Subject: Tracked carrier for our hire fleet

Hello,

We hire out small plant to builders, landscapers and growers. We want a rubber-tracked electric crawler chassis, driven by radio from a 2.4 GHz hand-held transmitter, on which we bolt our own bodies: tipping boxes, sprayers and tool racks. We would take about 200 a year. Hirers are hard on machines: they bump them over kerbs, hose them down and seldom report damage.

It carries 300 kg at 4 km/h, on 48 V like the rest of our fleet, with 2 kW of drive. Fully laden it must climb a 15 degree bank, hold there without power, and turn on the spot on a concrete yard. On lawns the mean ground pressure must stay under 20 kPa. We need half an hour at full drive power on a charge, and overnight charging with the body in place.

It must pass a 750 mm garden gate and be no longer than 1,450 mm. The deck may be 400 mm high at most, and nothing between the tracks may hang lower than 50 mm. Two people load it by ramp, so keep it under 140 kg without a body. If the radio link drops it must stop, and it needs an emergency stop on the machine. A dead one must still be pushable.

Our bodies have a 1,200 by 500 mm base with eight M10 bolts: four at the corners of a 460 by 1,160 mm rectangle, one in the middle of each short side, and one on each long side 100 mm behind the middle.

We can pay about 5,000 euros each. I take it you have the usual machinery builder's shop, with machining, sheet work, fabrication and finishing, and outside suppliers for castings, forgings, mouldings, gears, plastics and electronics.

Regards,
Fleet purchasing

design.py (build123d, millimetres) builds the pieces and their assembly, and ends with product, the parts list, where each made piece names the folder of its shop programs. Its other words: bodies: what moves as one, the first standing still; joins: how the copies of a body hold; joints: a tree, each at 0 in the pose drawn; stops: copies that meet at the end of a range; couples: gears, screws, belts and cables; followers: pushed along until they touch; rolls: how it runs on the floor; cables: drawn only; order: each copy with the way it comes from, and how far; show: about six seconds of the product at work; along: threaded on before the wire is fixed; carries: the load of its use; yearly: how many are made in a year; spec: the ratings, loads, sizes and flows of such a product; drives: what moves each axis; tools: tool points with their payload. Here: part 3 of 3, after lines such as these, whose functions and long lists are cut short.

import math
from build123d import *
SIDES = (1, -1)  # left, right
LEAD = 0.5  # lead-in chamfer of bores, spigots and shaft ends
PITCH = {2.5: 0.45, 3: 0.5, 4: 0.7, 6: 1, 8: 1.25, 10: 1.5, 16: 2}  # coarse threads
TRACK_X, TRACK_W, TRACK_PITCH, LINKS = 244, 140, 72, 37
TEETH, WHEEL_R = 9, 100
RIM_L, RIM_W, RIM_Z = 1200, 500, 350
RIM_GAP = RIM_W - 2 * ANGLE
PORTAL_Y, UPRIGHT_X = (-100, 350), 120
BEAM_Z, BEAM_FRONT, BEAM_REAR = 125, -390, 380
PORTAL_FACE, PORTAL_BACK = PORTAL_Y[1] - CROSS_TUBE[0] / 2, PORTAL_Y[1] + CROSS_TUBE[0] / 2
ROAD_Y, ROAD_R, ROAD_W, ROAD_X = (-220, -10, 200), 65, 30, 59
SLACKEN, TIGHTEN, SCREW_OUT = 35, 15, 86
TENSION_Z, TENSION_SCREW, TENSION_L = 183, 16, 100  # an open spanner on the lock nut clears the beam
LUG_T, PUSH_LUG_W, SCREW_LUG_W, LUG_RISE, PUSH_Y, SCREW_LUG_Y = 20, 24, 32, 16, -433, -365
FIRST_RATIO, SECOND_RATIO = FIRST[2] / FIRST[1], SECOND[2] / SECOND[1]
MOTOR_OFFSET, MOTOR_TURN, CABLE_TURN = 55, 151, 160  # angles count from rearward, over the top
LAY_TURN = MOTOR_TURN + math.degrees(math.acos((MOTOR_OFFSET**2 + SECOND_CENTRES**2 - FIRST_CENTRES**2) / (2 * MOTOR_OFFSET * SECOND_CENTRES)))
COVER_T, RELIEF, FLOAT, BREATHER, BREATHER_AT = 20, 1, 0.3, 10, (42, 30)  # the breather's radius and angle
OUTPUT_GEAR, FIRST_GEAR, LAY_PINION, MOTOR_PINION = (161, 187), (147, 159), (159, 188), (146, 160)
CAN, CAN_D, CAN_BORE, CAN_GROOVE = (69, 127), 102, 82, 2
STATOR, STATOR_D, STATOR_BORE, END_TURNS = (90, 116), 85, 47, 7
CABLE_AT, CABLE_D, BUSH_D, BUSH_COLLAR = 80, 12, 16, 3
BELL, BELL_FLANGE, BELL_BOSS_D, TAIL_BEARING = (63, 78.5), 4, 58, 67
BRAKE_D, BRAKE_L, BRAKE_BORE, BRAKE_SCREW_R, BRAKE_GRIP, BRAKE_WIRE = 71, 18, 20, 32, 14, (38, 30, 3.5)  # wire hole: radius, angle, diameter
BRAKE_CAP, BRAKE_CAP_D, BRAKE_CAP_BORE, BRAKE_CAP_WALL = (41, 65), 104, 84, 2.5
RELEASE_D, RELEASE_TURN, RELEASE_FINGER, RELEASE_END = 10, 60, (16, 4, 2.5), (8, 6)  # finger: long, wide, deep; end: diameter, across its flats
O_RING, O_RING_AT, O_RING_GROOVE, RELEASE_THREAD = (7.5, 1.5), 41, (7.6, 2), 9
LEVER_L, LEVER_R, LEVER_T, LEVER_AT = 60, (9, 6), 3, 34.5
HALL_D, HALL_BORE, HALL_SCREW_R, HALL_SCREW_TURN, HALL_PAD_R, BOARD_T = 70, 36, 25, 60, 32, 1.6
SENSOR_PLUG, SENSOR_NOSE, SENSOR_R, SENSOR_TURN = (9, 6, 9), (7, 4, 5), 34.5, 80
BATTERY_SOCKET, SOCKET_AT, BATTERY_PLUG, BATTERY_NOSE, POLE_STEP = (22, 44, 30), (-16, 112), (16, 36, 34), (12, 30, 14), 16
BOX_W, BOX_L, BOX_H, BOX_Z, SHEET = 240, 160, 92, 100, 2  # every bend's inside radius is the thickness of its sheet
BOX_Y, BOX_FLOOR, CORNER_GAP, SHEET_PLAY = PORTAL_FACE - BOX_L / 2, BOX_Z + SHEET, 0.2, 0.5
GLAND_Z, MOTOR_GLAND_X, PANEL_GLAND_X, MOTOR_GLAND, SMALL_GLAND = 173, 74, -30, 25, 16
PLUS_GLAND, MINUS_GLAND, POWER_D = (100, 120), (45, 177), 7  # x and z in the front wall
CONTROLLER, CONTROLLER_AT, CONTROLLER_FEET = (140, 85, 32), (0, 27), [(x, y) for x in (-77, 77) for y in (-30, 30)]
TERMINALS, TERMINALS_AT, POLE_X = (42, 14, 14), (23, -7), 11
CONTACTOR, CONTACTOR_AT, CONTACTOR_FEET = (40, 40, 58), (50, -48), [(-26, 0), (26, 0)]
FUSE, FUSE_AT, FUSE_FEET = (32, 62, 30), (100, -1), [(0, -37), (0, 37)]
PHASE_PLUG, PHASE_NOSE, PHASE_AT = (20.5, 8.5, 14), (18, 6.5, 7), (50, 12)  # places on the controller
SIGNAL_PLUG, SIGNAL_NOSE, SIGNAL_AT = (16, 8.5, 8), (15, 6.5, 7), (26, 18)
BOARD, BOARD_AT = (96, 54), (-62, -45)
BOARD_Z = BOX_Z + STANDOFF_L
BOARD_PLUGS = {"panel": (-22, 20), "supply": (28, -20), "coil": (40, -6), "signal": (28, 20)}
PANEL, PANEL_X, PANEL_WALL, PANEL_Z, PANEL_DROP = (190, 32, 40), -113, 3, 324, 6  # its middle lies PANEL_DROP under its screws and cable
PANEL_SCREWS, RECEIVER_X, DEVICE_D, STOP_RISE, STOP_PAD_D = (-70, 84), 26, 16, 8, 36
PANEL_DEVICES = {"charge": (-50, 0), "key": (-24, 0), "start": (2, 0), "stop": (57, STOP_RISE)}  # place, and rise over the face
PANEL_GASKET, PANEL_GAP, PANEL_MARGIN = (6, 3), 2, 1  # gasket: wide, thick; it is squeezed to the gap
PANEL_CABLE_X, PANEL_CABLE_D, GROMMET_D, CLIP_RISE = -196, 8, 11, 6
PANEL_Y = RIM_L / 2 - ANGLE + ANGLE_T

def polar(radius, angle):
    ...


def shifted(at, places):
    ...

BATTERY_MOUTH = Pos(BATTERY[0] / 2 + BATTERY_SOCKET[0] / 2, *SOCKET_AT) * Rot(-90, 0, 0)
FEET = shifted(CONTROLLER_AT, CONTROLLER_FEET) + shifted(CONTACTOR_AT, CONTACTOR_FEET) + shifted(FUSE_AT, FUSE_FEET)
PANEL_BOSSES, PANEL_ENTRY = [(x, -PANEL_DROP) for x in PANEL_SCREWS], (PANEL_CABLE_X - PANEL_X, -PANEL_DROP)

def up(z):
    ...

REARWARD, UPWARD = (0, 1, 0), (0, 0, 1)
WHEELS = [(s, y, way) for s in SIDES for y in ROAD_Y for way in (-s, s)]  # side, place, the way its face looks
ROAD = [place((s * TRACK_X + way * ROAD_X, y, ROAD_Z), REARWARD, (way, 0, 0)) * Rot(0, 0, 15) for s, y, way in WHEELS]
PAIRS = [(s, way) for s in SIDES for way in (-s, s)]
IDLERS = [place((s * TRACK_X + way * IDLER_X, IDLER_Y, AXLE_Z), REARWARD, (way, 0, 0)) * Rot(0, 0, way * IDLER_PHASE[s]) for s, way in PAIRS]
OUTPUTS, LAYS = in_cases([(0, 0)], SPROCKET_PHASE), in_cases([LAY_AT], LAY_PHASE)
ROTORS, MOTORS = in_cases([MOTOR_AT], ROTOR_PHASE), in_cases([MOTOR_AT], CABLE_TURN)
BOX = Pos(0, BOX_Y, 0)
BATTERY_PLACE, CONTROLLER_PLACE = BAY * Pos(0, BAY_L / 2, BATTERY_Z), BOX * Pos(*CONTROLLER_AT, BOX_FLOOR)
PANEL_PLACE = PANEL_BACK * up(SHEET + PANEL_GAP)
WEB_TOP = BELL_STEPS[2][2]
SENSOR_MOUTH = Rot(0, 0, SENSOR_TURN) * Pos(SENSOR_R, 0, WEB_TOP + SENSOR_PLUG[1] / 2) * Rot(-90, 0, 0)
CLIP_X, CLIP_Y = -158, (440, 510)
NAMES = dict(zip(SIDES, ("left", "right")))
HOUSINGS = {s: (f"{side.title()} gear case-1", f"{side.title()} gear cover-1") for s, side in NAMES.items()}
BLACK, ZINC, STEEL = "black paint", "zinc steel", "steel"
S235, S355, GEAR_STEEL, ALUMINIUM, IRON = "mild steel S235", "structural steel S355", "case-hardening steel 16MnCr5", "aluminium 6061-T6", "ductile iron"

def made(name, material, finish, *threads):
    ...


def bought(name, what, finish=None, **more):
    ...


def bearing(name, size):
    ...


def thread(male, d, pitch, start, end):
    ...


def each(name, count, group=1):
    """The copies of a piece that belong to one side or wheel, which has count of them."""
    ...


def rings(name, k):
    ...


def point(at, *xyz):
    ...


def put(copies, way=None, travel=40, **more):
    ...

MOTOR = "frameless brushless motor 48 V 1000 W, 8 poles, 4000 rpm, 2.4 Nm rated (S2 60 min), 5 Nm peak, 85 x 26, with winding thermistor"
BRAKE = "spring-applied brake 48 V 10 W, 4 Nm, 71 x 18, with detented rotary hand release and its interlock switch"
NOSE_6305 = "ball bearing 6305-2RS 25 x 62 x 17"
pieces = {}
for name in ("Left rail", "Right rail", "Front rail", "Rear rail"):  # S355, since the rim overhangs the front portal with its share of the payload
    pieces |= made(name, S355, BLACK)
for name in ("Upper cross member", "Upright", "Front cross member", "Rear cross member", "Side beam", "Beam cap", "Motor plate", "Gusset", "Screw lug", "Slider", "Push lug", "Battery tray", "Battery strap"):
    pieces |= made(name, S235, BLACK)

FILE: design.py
for entry in (
    made("Road axle", S355, BLACK), made("Idler axle", S355, BLACK),
    made("Road hub", "aluminium A380", "aluminium"), made("Road tyre", "rubber NR", "black rubber"), made("Road washer", S235, ZINC),
    made("Idler wheel", IRON, BLACK), made("Sprocket", IRON, BLACK), made("Hub washer", S235, BLACK),
    made("Output shaft", "alloy steel 42CrMo4", STEEL),
    *(made(f"{side} gear case", "aluminium A356", BLACK) | made(f"{side} gear cover", ALUMINIUM, BLACK) for side in ("Left", "Right")),
    *(made(name, GEAR_STEEL, STEEL) for name in ("Output gear", "First gear", "Layshaft", "Rotor shaft", "Seal sleeve")),
    *(made(name, ALUMINIUM, BLACK) for name in ("Motor can", "End bell", "Brake cap")),
    *(made(name, "aluminium 5052-H32", BLACK) for name in ("Box tray", "Box lid", "Panel back")),
    made("Hall board", "FR4", "green plastic"), made("Power board", "FR4", "green plastic"), made("Spacer tube", S235, ZINC), made("Release lever", S235, BLACK),
    *(made(name, "foam", "black foam") for name in ("Battery pad", "Battery buffer", "Lid gasket", "Panel gasket")), made("Panel housing", "PA12", "black plastic"),
    bought("Track", "endless rubber track 140 x 72 x 37, steel cords and links", "#2c2c2f rubber", material="rubber", grams=10000),
    bearing("Road bearing", 6204), bearing("Idler bearing", 6205), bearing("Cover bearing", 6204),  # all sealed, 2RS
    bearing("Layshaft bearing", 6202), bearing("Pinion bearing", 6202), bearing("Tail bearing", 6201),
    bought("Nose bearing inner", NOSE_6305, STEEL, material="bearing steel 100Cr6", grams=65), bought("Nose bearing outer", NOSE_6305, "blackened steel", material="bearing steel 100Cr6", grams=165),
    bought("Road circlip", "circlip DIN 472 47 x 1.75", "blackened steel", material="spring steel", flexible=True),
    *(bought(name, f"circlip DIN 472 {bore} x 2", "blackened steel", material="spring steel", flexible=True) for name, bore in (("Idler circlip", 52), ("Nose circlip", 62))),
    bought("Shaft seal", "radial shaft seal DIN 3760 AS 35 x 62 x 7", "black rubber", material="rubber NBR", grams=22),
    bought("Breather", "breather plug M10", ZINC, material="steel", grams=12, threads=thread(True, BREATHER, PITCH[BREATHER], 0, -8)),
    bought("Sprocket key", "parallel key DIN 6885 A 8 x 7 x 36", STEEL, material="steel C45"), bought("Output key", "parallel key DIN 6885 A 8 x 7 x 22", STEEL, material="steel C45"),
    bought("Layshaft key", "parallel key DIN 6885 A 5 x 5 x 10", STEEL, material="steel C45"), bought("Rotor key", "parallel key DIN 6885 A 6 x 6 x 20", STEEL, material="steel C45"), bought("Dowel", "ISO2338 5x16"),
    bought("Stator", MOTOR, "copper", grams=720), bought("Rotor", MOTOR, STEEL, grams=330), bought("Brake", BRAKE, ZINC, grams=400), bought("Brake disc", BRAKE, "blackened steel", grams=50),
    bought("Brake release", BRAKE, ZINC, grams=15, threads=thread(False, 4, PITCH[4], LEVER_AT + LEAD, LEVER_AT + LEAD + RELEASE_THREAD)),
    bought("Release seal", "ORING 7.5x1.5", "black rubber", material="rubber NBR"), bought("Lever washer", "ISO7089 M4"), bought("Lever screw", "ISO7380 M4x8"), bought("Timing pin", "ISO2338 3x10"),
    bought("Tension screw", "ISO4017 M16x100"), bought("Lock nut", "ISO4032 M16"), bought("Clamp screw", "ISO4017 M10x25", "blackened steel"), bought("Clamp washer", "ISO7089 M10", "blackened steel"),
    bought("Road screw", "ISO4017 M8x20"), bought("Hub screw", "ISO4017 M8x20", "blackened steel"), bought("Mount screw", "ISO4017 M8x25", "blackened steel"), bought("Mount washer", "ISO7089 M8", "blackened steel"),
    bought("Cover screw", "ISO4762 M6x30"), bought("Can screw", "ISO4762 M4x20"), bought("Brake screw", "ISO4762 M3x20"), bought("Cap screw", "ISO7380 M4x35"), bought("Hall screw", "ISO7045 M2.5x6"),
    bought("Box bolt", "ISO4017 M8x60"), bought("Box washer", "ISO7089 M8"), bought("Box nut", "ISO7040 M8"), bought("Clinch nut", "CLINCH M4"), bought("Standoff", "STANDOFF M3x8"),
    bought("Strap nut", "CLINCH M6"), bought("Strap screw", "ISO4762 M6x16", "blackened steel"), bought("Foot stud", "STUD M4x12"), bought("Foot nut", "ISO10511 M4"),
    bought("Lid screw", "ISO7380 M4x10", "blackened steel"), bought("Board screw", "ISO7045 M3x6"), bought("Panel screw", "ISO4762 M4x40", "blackened steel"),
    bought("Battery", "lithium-ion battery pack 48 V 30 Ah, 13S6P, 60 A rated, 120 A peak, 30 A charge, in a sealed case with vent, BMS protection, thermistor and two-pole socket", "black plastic", grams=7500),
    bought("Battery plug", "polarised two-pole battery plug, 120 A, with boot", "black plastic", material="PC", grams=45),
    bought("Controller", "two-channel brushless motor controller 48 V, 2 x 50 A, with SBUS, enable, Hall and thermistor inputs, precharge, neutral interlock and two brake outputs", "aluminium", grams=620),
    bought("Motor plug", "keyed three-pole plug MR60, 30 A rated, 60 A peak", "yellow plastic", material="PA6", grams=7),
    bought("Signal plug", "keyed latching ten-pole plug, 3 mm pitch, 5 A", "black plastic", material="PA6", grams=2),
    bought("Sensor socket", "keyed latching eight-pole wire socket, 1.5 mm pitch, 1 A", "white plastic", material="PA6", grams=1),
    bought("Sensor plug", "keyed latching eight-pole wire plug, 1.5 mm pitch, 1 A", "white plastic", material="PA6", grams=1),
    bought("Contactor", "sealed DC contactor 100 A, coil 48 V 5 W", "black plastic", grams=190),
    bought("Main fuse", "covered fuse box 58 V with a MIDI fuse 80 A, and mini blade fuses 3 A and 7.5 A on its bus bar", "black plastic", grams=80),
    bought("Receiver", "nine-channel radio receiver 2.4 GHz 5 V, with SBUS and servo outputs and failsafe", "black plastic", grams=10),
    bought("Stop button", "emergency stop switch 16 mm with 40 mm mushroom, latching, NC, 60 V 3 A", "red plastic", grams=30, threads=thread(True, DEVICE_D, 1, 0, -10)),
    bought("Start button", "flush push button 16 mm, momentary, NO, 60 V 3 A", "green plastic", grams=12, threads=thread(True, DEVICE_D, 1, 0, -10)),
    bought("Key switch", "key switch 16 mm, 60 V 3 A", "chrome", grams=30, threads=thread(True, DEVICE_D, 1, 0, -10)),
    bought("Charge socket", "keyed charging socket GX16, 60 V 7 A, with dust cap", "black plastic", grams=15, threads=thread(True, DEVICE_D, 1, 0, -10)),
    bought("Panel nut", "panel nut M16 x 1", ZINC, grams=4, threads=thread(False, DEVICE_D, 1, 0, 4)),
    bought("Motor gland", "cable gland M25 x 1.5", "black plastic", material="PA6", threads=thread(True, MOTOR_GLAND, 1.5, 0, -8)),
    bought("Motor gland nut", "gland lock nut M25 x 1.5", "black plastic", material="PA6", threads=thread(False, MOTOR_GLAND, 1.5, 0, 6)),
    *(bought(f"{name} gland", "GLAND M16", "black plastic") | bought(f"{name} gland nut", "gland lock nut M16 x 1.5", "black plastic", material="PA6", threads=thread(False, SMALL_GLAND, 1.5, 0, 5)) for name in ("Panel", "Battery")),
    bought("Cable bush", "strain-relief grommet 12 x 16", "black rubber", material="rubber EPDM"), bought("Grommet", "grommet 8 x 11", "black rubber", material="rubber EPDM"),
    bought("Cable clip", "self-adhesive cable clip 8 mm", "black plastic", material="PA6"),
):
    pieces |= entry

bodies, joints, couples, followers, stops, drives, joins = {"frame": []}, [], [], [], [], [], []
weld = lambda *pairs: joins.extend([a, b, "weld"] for a, b in pairs)  # MIG fillets
press = lambda *pairs: joins.extend([a, b, "press"] for a, b in pairs)
ACROSS, DOWN, FORWARD = [1, 0, 0], (0, 0, -1), (0, -1, 0)
CROSS_MEMBERS, RAILS = ("Front cross member-1", "Rear cross member-1"), ("Left rail-1", "Right rail-1")
RATED, PEAK, SPEED = 88, 184, 621


def hinge(name, on, at, copies):
    bodies[name] = copies
    joints.append({"name": name, "type": "hinge", "on": on, "moves": name, "at": point(at, 0, 0, 0), "axis": ACROSS})


def runs_on_track(name, s, wheel):
    k = SIDES.index(s) + 1
    couples.append({"follows": name, "drive": f"{NAMES[s]} sprocket", "between": [wheel, f"Sprocket-{k}"], "belt": f"Track-{k}"})


for k, s in enumerate(SIDES, 1):
    side, n, case = NAMES[s], lambda name: f"{name}-{k}", HOUSINGS[s][0]
    weld(*((n("Side beam"), other) for other in (*CROSS_MEMBERS, n("Beam cap"), n("Screw lug"), *each("Road axle", 3, k))))
    weld(*((RAILS[k - 1], other) for other in ("Front rail-1", "Rear rail-1", *each("Upper cross member", 2))))
    weld(*((f"Upright-{2 * j + k}", other) for j in (0, 1) for other in (CROSS_MEMBERS[j], f"Upper cross member-{j + 1}")))
    weld((n("Motor plate"), CROSS_MEMBERS[1]), (n("Gusset"), CROSS_MEMBERS[1]), (n("Gusset"), n("Motor plate")), (n("Gusset"), n("Side beam")), (n("Slider"), n("Push lug")), (n("Slider"), n("Idler axle")))

    hinge(f"{side} sprocket", "frame", OUTPUTS[k - 1] * up(TRACK_X), [*map(n, ("Sprocket", "Sprocket key", "Output shaft", "Output gear", "Output key", "Seal sleeve", "Nose bearing inner", "Cover bearing inner")), f"Hub washer-{4 + k}", f"Hub screw-{4 + k}"])
    hinge(f"{side} layshaft", "frame", LAYS[k - 1] * up(LAY_PINION[0]), [*map(n, ("Layshaft", "First gear", "Layshaft key")), *each("Layshaft bearing inner", 2, k)])
    hinge(f"{side} rotor", "frame", ROTORS[k - 1] * up(STATOR[0]), [*map(n, ("Rotor shaft", "Rotor", "Rotor key", "Brake disc", "Pinion bearing inner", "Tail bearing inner"))])
    couples.append({"follows": f"{side} layshaft", "drive": f"{side} sprocket", "ratio": -SECOND_RATIO, "between": [n("Layshaft"), n("Output gear")]})
    couples.append({"follows": f"{side} rotor", "drive": f"{side} layshaft", "ratio": -FIRST_RATIO, "between": [n("Rotor shaft"), n("First gear")]})
    drives.append({"joint": f"{side} sprocket", "by": [n("Stator"), n("Rotor")], "rated": RATED, "peak": PEAK, "speed": SPEED, "brake": True})
    release = f"{side} brake release"
    bodies[release] = [*map(n, ("Brake release", "Release seal", "Release lever", "Lever washer", "Lever screw"))]
    joints.append({"name": release, "type": "hinge", "on": "frame", "moves": release, "at": point(MOTORS[k - 1], 0, 0, BRAKE_CAP[0]), "axis": [s, 0, 0], "range": [0, RELEASE_TURN], "holds_by": [n("Brake release"), n("Brake")]})
    stops += [{"joint": release, "at": at, "between": [n("Brake release"), n("Brake")]} for at in (0, RELEASE_TURN)]
    joins += [[n("Rotor shaft"), n("Rotor"), "glue"], [n("Motor can"), n("Stator"), "glue"]]  # retaining compound for 180 C
    press((n("Output shaft"), n("Output gear")), (n("Layshaft"), n("First gear")), (case, n("Shaft seal")), (n("Motor can"), n("Cable bush")))
    press((n("Output shaft"), n("Nose bearing inner")), (n("Output shaft"), n("Cover bearing inner")), (n("Rotor shaft"), n("Pinion bearing inner")), (n("Rotor shaft"), n("Tail bearing inner")))
    press(*((n("Layshaft"), ring) for ring in each("Layshaft bearing inner", 2, k)), *((case, pin) for pin in each("Dowel", 2, k)))
    press((case, n("Nose bearing outer")), (n("Motor can"), n("Timing pin")))
    press(("Controller-1", n("Motor plug")), ("Controller-1", n("Signal plug")), (n("Sensor socket"), n("Sensor plug")))
    joins.append([n("Sensor socket"), n("End bell"), "glue"])
    joins.append([n("Nose circlip"), case, "snap"])

    # The tension screw pushes the slider forward against the track; its lock nut and two clamp screws keep the setting.
    # It is set until the upper run sags 10 to 15 mm, which takes about 3 Nm and leaves the track slack to pass a stone.
    # The forward travel takes up a track that has stretched. The screw can be wound right out of its lug and nut.
    bodies[f"{side} slider"] = [n("Slider"), n("Push lug"), n("Idler axle"), *each("Clamp screw", 2, k), *each("Clamp washer", 2, k), *each("Idler bearing inner", 4, k), *each("Hub washer", 2, k), *each("Hub screw", 2, k)]
    bodies[f"{side} tension screw"] = [n("Tension screw")]
    turn = 360 / PITCH[TENSION_SCREW]
    joints.append({"name": f"{side} tension screw", "type": "screw", "on": "frame", "moves": f"{side} tension screw", "at": [s * TRACK_X, SCREW_LUG_Y, TENSION_Z], "axis": FORWARD, "pitch": PITCH[TENSION_SCREW],
                   "range": [-SCREW_OUT * turn, TIGHTEN * turn], "comes_out": True, "holds_by": [n("Lock nut"), n("Tension screw")]})
    joints.append({"name": f"{side} slider", "type": "slide", "on": "frame", "moves": f"{side} slider", "at": [s * TRACK_X, BEAM_FRONT, BEAM_Z], "axis": FORWARD, "range": [-SLACKEN, TIGHTEN], "holds_by": [f"Clamp washer-{2 * k}", n("Side beam")]})
    followers.append({"joint": f"{side} slider", "between": [n("Push lug"), n("Tension screw")], "toward": -1})
    stops += [{"joint": f"{side} slider", "at": at, "between": [screw, n("Side beam")]} for at, screw in zip((TIGHTEN, -SLACKEN), each("Clamp screw", 2, k))]

for k, ((s, y, way), at) in enumerate(zip(WHEELS, ROAD), 1):
    name = f"{NAMES[s]} road wheel {ROAD_Y.index(y) + 1} {'outer' if way == s else 'inner'}"
    hinge(name, "frame", at, [f"Road hub-{k}", f"Road tyre-{k}", f"Road circlip-{k}", *each("Road bearing outer", 2, k)])
    runs_on_track(name, s, f"Road tyre-{k}")
    press(*((f"Road hub-{k}", ring) for ring in each("Road bearing outer", 2, k)))
    joins += [[f"Road tyre-{k}", f"Road hub-{k}", "overmould"], [f"Road circlip-{k}", f"Road hub-{k}", "snap"]]
for k, ((s, way), at) in enumerate(zip(PAIRS, IDLERS), 1):
    name = f"{NAMES[s]} idler {'outer' if way == s else 'inner'}"
    hinge(name, f"{NAMES[s]} slider", at, [f"Idler wheel-{k}", f"Idler circlip-{k}", *each("Idler bearing outer", 2, k)])
    runs_on_track(name, s, f"Idler wheel-{k}")
    press(*((f"Idler wheel-{k}", ring) for ring in each("Idler bearing outer", 2, k)))
    joins.append([f"Idler circlip-{k}", f"Idler wheel-{k}", "snap"])
weld(("Battery tray-1", CROSS_MEMBERS[0]), ("Battery tray-1", "Upright-2"))
press(*(("Box tray-1", copy) for copy in each("Clinch nut", 4) + each("Foot stud", len(FEET)) + each("Standoff", 4)), *(("Battery tray-1", copy) for copy in each("Strap nut", 4)))  # self-clinching
press(("Battery-1", "Battery plug-1"))  # held by its contacts and pulled by hand
press(("Rear rail-1", "Grommet-1"))
joins += [[a, b, "glue"] for a, b in (*((pad, "Battery tray-1") for pad in each("Battery pad", 2) + each("Battery buffer", 5)), ("Battery buffer-6", CROSS_MEMBERS[0]),
                                      ("Lid gasket-1", "Box lid-1"), ("Panel gasket-1", "Panel back-1"), ("Receiver-1", "Panel housing-1"),
                                      ("Cable clip-1", "Upper cross member-2"), ("Cable clip-2", "Right rail-1"), ("Cable clip-3", "Right rail-1"))]


def frame_steps():
    steps = [put(list(CROSS_MEMBERS))]
    for k, s in enumerate(SIDES, 1):
        beam = [put(f"Side beam-{k}"), put(each("Road axle", 3, k), DOWN), put(f"Screw lug-{k}", UPWARD), put(f"Beam cap-{k}", REARWARD)]
        steps += [{"group": f"beam {k}", "steps": beam}, put(f"@beam {k}", (s, 0, 0), 80)]
    steps += [put(each("Motor plate", 2), REARWARD), put(each("Gusset", 2), REARWARD, 200), put(each("Upright", 4), UPWARD), put(each("Upper cross member", 2), UPWARD)]
    steps += [put(rail, (s, 0, 0)) for rail, s in zip(RAILS, SIDES)] + [put(["Front rail-1", "Rear rail-1"], UPWARD, 60)]
    steps += [{"group": "battery tray", "steps": [put("Battery tray-1"), put(each("Strap nut", 4), DOWN, 15)]}, put("@battery tray", DOWN, 100)]
    for k in (1, 2):
        slider = [put(f"Slider-{k}"), put(f"Idler axle-{k}", ACROSS, 120), put(f"Push lug-{k}", UPWARD)]
        steps += [{"group": f"slider {k}", "steps": slider}, put(f"@slider {k}", FORWARD, 140)]
    return steps + [put(each("Clamp washer", 4), DOWN), put(each("Clamp screw", 4), DOWN)] + [
        step for k in (1, 2) for step in ({"group": f"screw {k}", "steps": [put(f"Tension screw-{k}"), put(f"Lock nut-{k}", FORWARD, 90)]}, put(f"@screw {k}", REARWARD, 90))]

def wheel_steps():
    steps = []
    for k, (s, y, way) in enumerate(WHEELS, 1):
        out, back = (way, 0, 0), (-way, 0, 0)
        wheel = [put(f"Road hub-{k}"), put(f"Road tyre-{k}", in_place="poured"), put(rings("Road bearing", 2 * k), back), put(rings("Road bearing", 2 * k - 1), back), put(f"Road circlip-{k}", back)]
        steps += [{"group": f"road wheel {k}", "steps": wheel}, put(f"@road wheel {k}", out, 36), put(f"Road washer-{k}", out), put(f"Road screw-{k}", out)]
    for k, (s, way) in enumerate(PAIRS, 1):
        out = (way, 0, 0)
        wheel = [put(f"Idler wheel-{k}"), put(rings("Idler bearing", 2 * k - 1), out, 60), put(rings("Idler bearing", 2 * k), out), put(f"Idler circlip-{k}", out)]
        steps += [{"group": f"idler {k}", "steps": wheel}, put(f"@idler {k}", out, 50), put(f"Hub washer-{k}", out), put(f"Hub screw-{k}", out)]
    return steps


def box_steps():
    tray = [put("Box tray-1"), put(each("Clinch nut", 2, 1), (-1, 0, 0), 10), put(each("Clinch nut", 2, 2), ACROSS, 10), put(each("Foot stud", len(FEET)) + each("Standoff", 4), DOWN)]
    return [{"group": "box", "steps": tray}, put("@box", FORWARD, 8), put(each("Box washer", 4), FORWARD), put(each("Box bolt", 4), FORWARD, 70), put(each("Spacer tube", 4), REARWARD, 60),
            put(each("Box washer", 4, 2), REARWARD), put(each("Box nut", 4), REARWARD), put(["Controller-1", "Contactor-1", "Main fuse-1", "Power board-1"], UPWARD, 100),
            put(each("Foot nut", len(FEET)), UPWARD), put(each("Board screw", 4), UPWARD)]


def closing_steps():
    """The cables are led in and plugged, the lid is shut, and the battery is strapped down and plugged in."""
    lid = [put("Box lid-1"), put("Lid gasket-1", DOWN)]
    return [put([*each("Motor gland nut", 2), "Panel gland nut-1", *each("Battery gland nut", 2)], UPWARD, 90), put([*each("Motor gland", 2), "Panel gland-1"], path=[[0, 50, 0], [0, 0, 220]]),
            put(each("Battery gland", 2), FORWARD), put(each("Motor plug", 2) + each("Signal plug", 2), UPWARD, 70),
            {"group": "lid", "steps": lid}, put("@lid", path=[[0, 0, 105], [0, -30, 0], [0, 0, 100]]), put(each("Lid screw", 2, 1), ACROSS, 12), put(each("Lid screw", 2, 2), (-1, 0, 0), 12),
            put(each("Battery pad", 2) + each("Battery buffer", 6), UPWARD, 90), put("Battery-1", UPWARD, 250), put(each("Battery strap", 2), UPWARD, 180), put(each("Strap screw", 4), UPWARD), put("Battery plug-1", REARWARD, 20)]


def drive_steps(k, s):
    n, out, back = lambda name: f"{name}-{k}", (s, 0, 0), (-s, 0, 0)
    case, cover = HOUSINGS[s]
    toward = lambda at, *way: [b - a for a, b in zip(point(at, 0, 0, 0), point(at, *way))]
    radial = lambda at: toward(at, 1, 0, 0)
    group = lambda name, steps: {"group": f"{name} {k}", "steps": steps}
    rotor = [put(n("Rotor shaft")), put(n("Rotor key"), radial(ROTORS[k - 1])), put(n("Rotor"), back, 80), put(rings("Tail bearing", k), back), put(rings("Pinion bearing", k), out)]
    can = [put(n("Motor can")), put(n("Timing pin"), toward(MOTORS[k - 1], 0, 1, 0), 15), put(n("Stator"), out, 60), put(n("Cable bush"), radial(MOTORS[k - 1]), 20)]
    bell = [put(n("End bell")), put(n("Sensor socket"), out), put(n("Hall board"), out), put(each("Hall screw", 3, k), out), put([n("Brake"), n("Brake disc"), n("Brake release")], back),
            put(each("Brake screw", 3, k), back), put(n("Release seal"), back), put(n("Sensor plug"), toward(MOTORS[k - 1] * SENSOR_MOUTH, 0, 0, 1))]
    motor = [put(cover), put(n("Breather"), back), group("rotor", rotor), put(f"@rotor {k}", back, 50), group("can", can), put(f"@can {k}", back, 90), put(each("Can screw", 4, k), out),
             group("bell", bell), put(f"@bell {k}", back), put(n("Brake cap"), back), put(each("Cap screw", 4, k), back, 50), *(put(n(name), back) for name in ("Release lever", "Lever washer", "Lever screw"))]
    output = [put(n("Output shaft")), put(n("Output key"), radial(OUTPUTS[k - 1])), put(n("Output gear"), back, 60), put(rings("Cover bearing", k), back)]
    lay = [put(n("Layshaft")), put(n("Layshaft key"), radial(LAYS[k - 1])), put(n("First gear"), back), put(rings("Layshaft bearing", 2 * k - 1), back), put(rings("Layshaft bearing", 2 * k), out)]
    # Both shafts go into the case in mesh; a tube backs the inner ring of the nose bearing while they are pressed home.
    train = [group("output", output), put(f"@output {k}"), group("lay", lay), put(f"@lay {k}", (0, *polar(1, LAY_TURN)))]
    unit = [put(case), put(each("Dowel", 2, k), back), put(rings("Nose bearing", k), out), put(n("Nose circlip"), out), group("train", train), put(f"@train {k}", back, 170),
            group("motor", motor), put(f"@motor {k}", back), put(each("Cover screw", 4, k), back, 110), put(n("Shaft seal"), out, 60), put(n("Seal sleeve"), out, 70), put(n("Sprocket key"), radial(OUTPUTS[k - 1]))]
    return [group("gear motor", unit), put(f"@gear motor {k}", path=[[-s * 61, 0, 0], [0, 250, 0]]), put(each("Mount washer", 4, k), out), put(each("Mount screw", 4, k), out),
            put(n("Sprocket"), out, 60), put(f"Hub washer-{4 + k}", out), put(f"Hub screw-{4 + k}", out)]


def panel_steps():
    panel = [put("Panel housing-1"), put(["Stop button-1", "Start button-1", "Key switch-1", "Charge socket-1"], REARWARD), put(each("Panel nut", 4), FORWARD, 50), put("Receiver-1", FORWARD)]
    return [put("Grommet-1", FORWARD, 15), {"group": "panel back", "steps": [put("Panel back-1"), put("Panel gasket-1", REARWARD)]}, put("@panel back", REARWARD),
            {"group": "panel", "steps": panel}, put("@panel", REARWARD), put(each("Panel screw", 2), REARWARD, 50), put("Cable clip-1", REARWARD, 15), put(["Cable clip-2", "Cable clip-3"], ACROSS, 15)]


def cable(d, colour, at, *way):
    """A cable through (point, direction) pairs, given in the place at."""
    origin = point(at, 0, 0, 0)
    return {"d": d, "finish": f"{colour} rubber", "through": [["frame", point(at, *p), [round(b - a, 4) for a, b in zip(origin, point(at, *Vector(v).normalized()))]] for p, v in way]}


# Supply rails and what hangs on them
#   48 V traction, 46 A rated and 96 A peak for 30 s: battery > plug > 80 A fuse > contactor > controller, back by the minus lead; 10 mm2 silicone in black sleeving.
#     The charger stops at 4.1 V a cell, so that the pack also takes the 22 A of a laden descent.
#   48 V charging, 5 A: socket > 1 mm2 pair of the panel cable > 7.5 A fuse on the fuse box's bus bar, and the controller's minus terminal.
#   48 V control, 3 A fuse on the same bus bar: key switch > stop button > the controller's key input, from which it precharges, and the run relay > contactor coil and the controller's enable.
#   5 V, 0.5 A, from the power board's converter behind the stop button: receiver, pulse decoder, start button and the coil of the run relay.
#   Each motor: one controller channel (23 A rated, 48 A peak, cut back from 110 C in the winding), its 48 V brake output (0.2 A) and its Hall and thermistor inputs,
#     through one screened hybrid cable, 3 x 4 mm2 and 9 x 0.14 mm2.
#   Stop button, start button, key switch and receiver: ten cores of the panel cable to the power board, which passes the receiver's SBUS on to the controller.
#   The start button pulls the run relay in, which holds itself while the transmitter's run switch sends pulses over 1.5 ms. Key, stop button, run switch or a lost link
#     drops it: the motors lose their supply, both brakes close, and nothing moves until the start button is pressed again with the sticks in neutral.
#   There is no fan: the battery stands in the open air, and motors and controller shed their heat through aluminium walls.
PX, NX, PY, NY, PZ, NZ = (1, 0, 0), (-1, 0, 0), (0, 1, 0), (0, -1, 0), (0, 0, 1), (0, 0, -1)
(PLUS_X, PLUS_Z), (MINUS_X, MINUS_Z), GLAND_TIP = PLUS_GLAND, MINUS_GLAND, -BOX_L / 2 - 25
FUSE_FRONT, FUSE_REAR = (FUSE_AT[1] + way * FUSE[1] / 2 for way in (-1, 1))
CONTACTOR_SIDE, CONTACTOR_REAR, CONTACTOR_Z = CONTACTOR_AT[0] - CONTACTOR[0] / 2, CONTACTOR_AT[1] + CONTACTOR[1] / 2, BOX_FLOOR + CONTACTOR[2] - 6
CONTROLLER_TOP = BOX_FLOOR + CONTROLLER[2]
B_PLUS, B_MINUS = ((TERMINALS_AT[0] + way * POLE_X, CONTROLLER_AT[1] + TERMINALS_AT[1] - TERMINALS[1] / 2, CONTROLLER_TOP + TERMINALS[2] / 2) for way in (-1, 1))
SOCKET = {name: (*shifted(BOARD_AT, [at])[0], BOARD_Z + BOARD_T + 7) for name, at in BOARD_PLUGS.items()}
SHEATH_END = 20  # of the panel cable, in the box


def to_socket(name, pin, way, reach=10):
    """The last bend of a wire, down into its pin of a socket on the power board."""
    x, y, z = SOCKET[name]
    x += 2.5 * pin
    return ((x - reach * way[0], y - reach * way[1], z + reach), way), ((x, y, z), NZ)


def battery_lead(pole, gland_at, run, *inside):
    """From a pole of the plug through its gland, in an S that gives when the plug is pulled."""
    start = Vector(*point(BOX.inverse() * BATTERY_PLACE * BATTERY_MOUTH, 0, pole * POLE_STEP / 2, BATTERY_PLUG[2]))
    end = Vector(gland_at[0], GLAND_TIP, gland_at[1])
    return cable(POWER_D, "black", BOX, (start, PY), ((start + end) / 2, (end.X - start.X, run, end.Z - start.Z)), (end, PY), *inside)


cables = [
    battery_lead(1, PLUS_GLAND, 40, ((PLUS_X, FUSE_FRONT, PLUS_Z), PY)),
    battery_lead(-1, MINUS_GLAND, 25, ((MINUS_X, -46, MINUS_Z), PY), (B_MINUS, PY)),
    cable(POWER_D, "red", BOX, ((PLUS_X, FUSE_REAR, PLUS_Z), PY), ((PLUS_X - 15, FUSE_REAR + 23, (PLUS_Z + CONTACTOR_Z) / 2), (-30, 0, CONTACTOR_Z - PLUS_Z)), ((PLUS_X - 30, FUSE_REAR, CONTACTOR_Z), NY),
          ((CONTACTOR_AT[0] + 10, CONTACTOR_REAR, CONTACTOR_Z), NY)),
    cable(POWER_D, "red", BOX, ((CONTACTOR_SIDE, CONTACTOR_AT[1] - 6, CONTACTOR_Z), NX), ((6, -30, CONTACTOR_Z - 2), PY), (B_PLUS, PY)),
    cable(1.8, "red", BOX, ((PLUS_X - FUSE[0] / 2, -21, 122), NX), ((20, -21, 122), NX), *to_socket("supply", -1, NX, 13)),
    cable(1.8, "black", BOX, ((B_MINUS[0] - 7, B_MINUS[1], B_MINUS[2] - 3), NY), ((27, -8, B_MINUS[2] - 3), NY), *to_socket("supply", 1, NX, 8)),
    cable(3, "grey", BOX, ((CONTACTOR_SIDE, SOCKET["coil"][1], 142), NX), *to_socket("coil", 0, NX, 25)),
    cable(3.5, "grey", BOX, ((SOCKET["signal"][0], -1, CONTROLLER_TOP), PZ), ((SOCKET["signal"][0], -13, CONTROLLER_TOP + 12), NY), ((*SOCKET["signal"][:2], CONTROLLER_TOP), NZ), (SOCKET["signal"], NZ)),
    cable(PANEL_CABLE_D, "black", Pos(), ((PANEL_GLAND_X, BOX_Y + SHEATH_END, GLAND_Z), PY), ((PANEL_GLAND_X, PORTAL_FACE + 25, GLAND_Z), PY),
          ((PANEL_GLAND_X - 26, PORTAL_FACE + 55, GLAND_Z + 15), (-1, 0, 0.5)), ((-UPRIGHT_X, PORTAL_BACK + CLIP_RISE, GLAND_Z + 72), PZ), ((-UPRIGHT_X, PORTAL_BACK + CLIP_RISE, PANEL_Z - 30), PZ),
          ((CLIP_X + 8, PORTAL_BACK + CLIP_RISE, PANEL_Z), NX), ((CLIP_X - 14, PORTAL_BACK + CLIP_RISE, PANEL_Z), NX), ((CLIP_RISE - RIM_GAP / 2, PORTAL_BACK + CLIP_RISE + 32, PANEL_Z), PY),
          ((CLIP_RISE - RIM_GAP / 2, CLIP_Y[1] + 6, PANEL_Z), PY), ((PANEL_CABLE_X, PANEL_Y - 8, PANEL_Z), PY), ((PANEL_CABLE_X, PANEL_Y + SHEET + PANEL_GAP, PANEL_Z), PY)),
    cable(4.5, "grey", BOX, ((PANEL_GLAND_X - 1.5, SHEATH_END, GLAND_Z), NY), ((*SOCKET["panel"][:2], CONTROLLER_TOP), NZ), (SOCKET["panel"], NZ)),
    cable(2.2, "red", BOX, ((PANEL_GLAND_X + 2.2, SHEATH_END, GLAND_Z + 1.3), NY), ((-10, 2, GLAND_Z + 1.3), PX), ((PLUS_X - 25, 2, GLAND_Z + 1.3), PX), ((PLUS_X, 2, BOX_FLOOR + FUSE[2]), NZ)),
    cable(2.2, "black", BOX, ((PANEL_GLAND_X + 2.2, SHEATH_END, GLAND_Z - 1.3), NY), ((-16, 8, GLAND_Z - 4), PX), ((B_MINUS[0], B_MINUS[1] + TERMINALS[1] / 2, CONTROLLER_TOP + TERMINALS[2]), NZ)),
]
for colour, (dx, dy), lane, high, end in (("orange", (1.8, -1.8), -13.5, 20, (PANEL_DEVICES["charge"][0] - 3, -6.6)), ("blue", (2.5, 0.6), -13.5, 12, (PANEL_DEVICES["key"][0] - 3, -6.6)),
                                          ("green", (0.3, 2.5), 10, 11, (PANEL_DEVICES["start"][0] - 3, 6.6)), ("grey", (-2.3, -1), 13.5, 20, (RECEIVER_X - 11, 12)), ("red", (-2, 1.6), 13.5, 15, (PANEL_DEVICES["stop"][0] - 3, 6.6))):
    x, y = PANEL_ENTRY
    cables.append(cable(2.2, colour, PANEL_PLACE, ((x + dx, y + dy, 0), PZ), ((x + 13, lane, high), PX), ((end[0] - 14, lane, high), PX), ((*end, high), (14, 2 * (end[1] - lane), 0))))
for s, motor in zip(SIDES, MOTORS):
    x, sheath, fan = s * MOTOR_GLAND_X, CAN_D / 2 - 6, BOX_L / 2 - 12
    cables.append(cable(CABLE_D, "black", Pos(), ((x, BOX_Y + fan, GLAND_Z), PY), ((x, PORTAL_FACE + 30, GLAND_Z), PY),
                        *((point(motor, r, 0, CABLE_AT), (0, *polar(-1, CABLE_TURN))) for r in (CAN_D / 2 + BUSH_COLLAR, sheath))))
    for colour, pole in (("yellow", -1), ("green", 0), ("blue", 1)):
        cables.append(cable(3.8, colour, BOX, ((x + 3.9 * pole, fan, GLAND_Z - 1), NY), ((s * PHASE_AT[0] + 6.5 * pole, CONTROLLER_AT[1] + PHASE_AT[1], CONTROLLER_TOP + PHASE_PLUG[2]), NZ)))
        cables.append(cable(3.8, colour, motor, ((sheath, 3.9 * pole, CABLE_AT + 1.5), NX), ((38, 3.9 * pole, CABLE_AT + 3), (-1, 0, 0.45))))
    cables.append(cable(3.5, "grey", BOX, ((x, fan, GLAND_Z + 3.5), NY), ((x - s * 16, fan - 16, GLAND_Z + 6), (-s, -0.3, 0)), ((s * SIGNAL_AT[0], CONTROLLER_AT[1] + SIGNAL_AT[1], CONTROLLER_TOP + SIGNAL_PLUG[2]), NZ)))
    cables.append(cable(1.6, "white", motor, ((sheath, 0, CABLE_AT + 4.6), NX), ((CAN_BORE / 2 - 1, 0, CABLE_AT + 6), (-1, 0, 0.5))))  # thermistor
    # A loop round the boss lets the end bell be plugged in before it is fitted.
    loop_z, wire, round_boss = WEB_TOP + SENSOR_PLUG[1] / 2, polar(*BRAKE_WIRE[:2]), lambda turn: (*polar(1, turn - 90), 0)
    mouth = lambda x, z: point(SENSOR_MOUTH, x, 0, z)
    cables.append(cable(3, "grey", motor, ((sheath, 0, CABLE_AT - 3.5), NX), *(((*polar(SENSOR_R, turn), loop_z), round_boss(turn)) for turn in range(340, SENSOR_TURN + 50, -50)), (mouth(0, SENSOR_PLUG[2]), round_boss(SENSOR_TURN))))
    cables.append(cable(2.5, "grey", motor, (mouth(-2, -SENSOR_PLUG[2]), round_boss(SENSOR_TURN)), ((*polar(HALL_PAD_R, 30), loop_z + 1), round_boss(30)), ((*polar(HALL_PAD_R, 6), BELL[1] - 1.25), round_boss(6))))
    cables.append(cable(2, "red", motor, (mouth(2.5, -SENSOR_PLUG[2]), round_boss(SENSOR_TURN)), ((*polar(BRAKE_WIRE[0], BRAKE_WIRE[1] + 10), WEB_TOP + 6.5), round_boss(BRAKE_WIRE[1] + 10)), ((*wire, WEB_TOP), NZ),
                        ((*wire, BELL[0]), NZ), ((*polar(BRAKE_D / 2, BRAKE_WIRE[1]), BELL[0] - 10), (*polar(-1, BRAKE_WIRE[1]), -2))))


def drive_to(left, right, seconds):
    return {"move": {"left sprocket": 360 * left, "right sprocket": 360 * right, "roll": TEETH * TRACK_PITCH * (left + right) / 2}, "seconds": seconds}


product = {
    "name": "Rubber-track crawler chassis",
    "yearly": 200,
    "pieces": pieces,
    "bodies": bodies,
    "joins": joins,
    "joints": joints,
    "couples": couples,
    "followers": followers,
    "stops": stops,
    "drives": drives,
    "tools": [{"on": "Upper cross member-1", "at": [0, 0, RIM_Z], "payload_kg": 300}],
    "carries": [{"on": list(RAILS), "newtons": 2950}],  # a box that bears on the side rails alone
    "rolls": {"along": FORWARD, "wheels": []},
    "cables": cables,
    "order": [*frame_steps(), *box_steps(), *wheel_steps(), *drive_steps(1, 1), *drive_steps(2, -1), *panel_steps(), *closing_steps(), put(each("Track", 2), in_place="wound")],
    "show": [drive_to(1, 1, 2), drive_to(1.5, 0.5, 1), drive_to(1, 1, 1), drive_to(0, 0, 2)],
    "spec": {"grams": 110000, "size": [672, 1268, RIM_Z], "volts": 48, "watts": 2000,
             # peak torque, and a kerb under one end wheel at twice its share of the laden weight
             "loads": [{"joint": "left sprocket", "newton_metres": PEAK}, *({"on": wheel, "newtons": 2000, "way": UPWARD} for wheel in ("Sprocket-1", "Idler axle-1", "Road axle-2"))]},
}
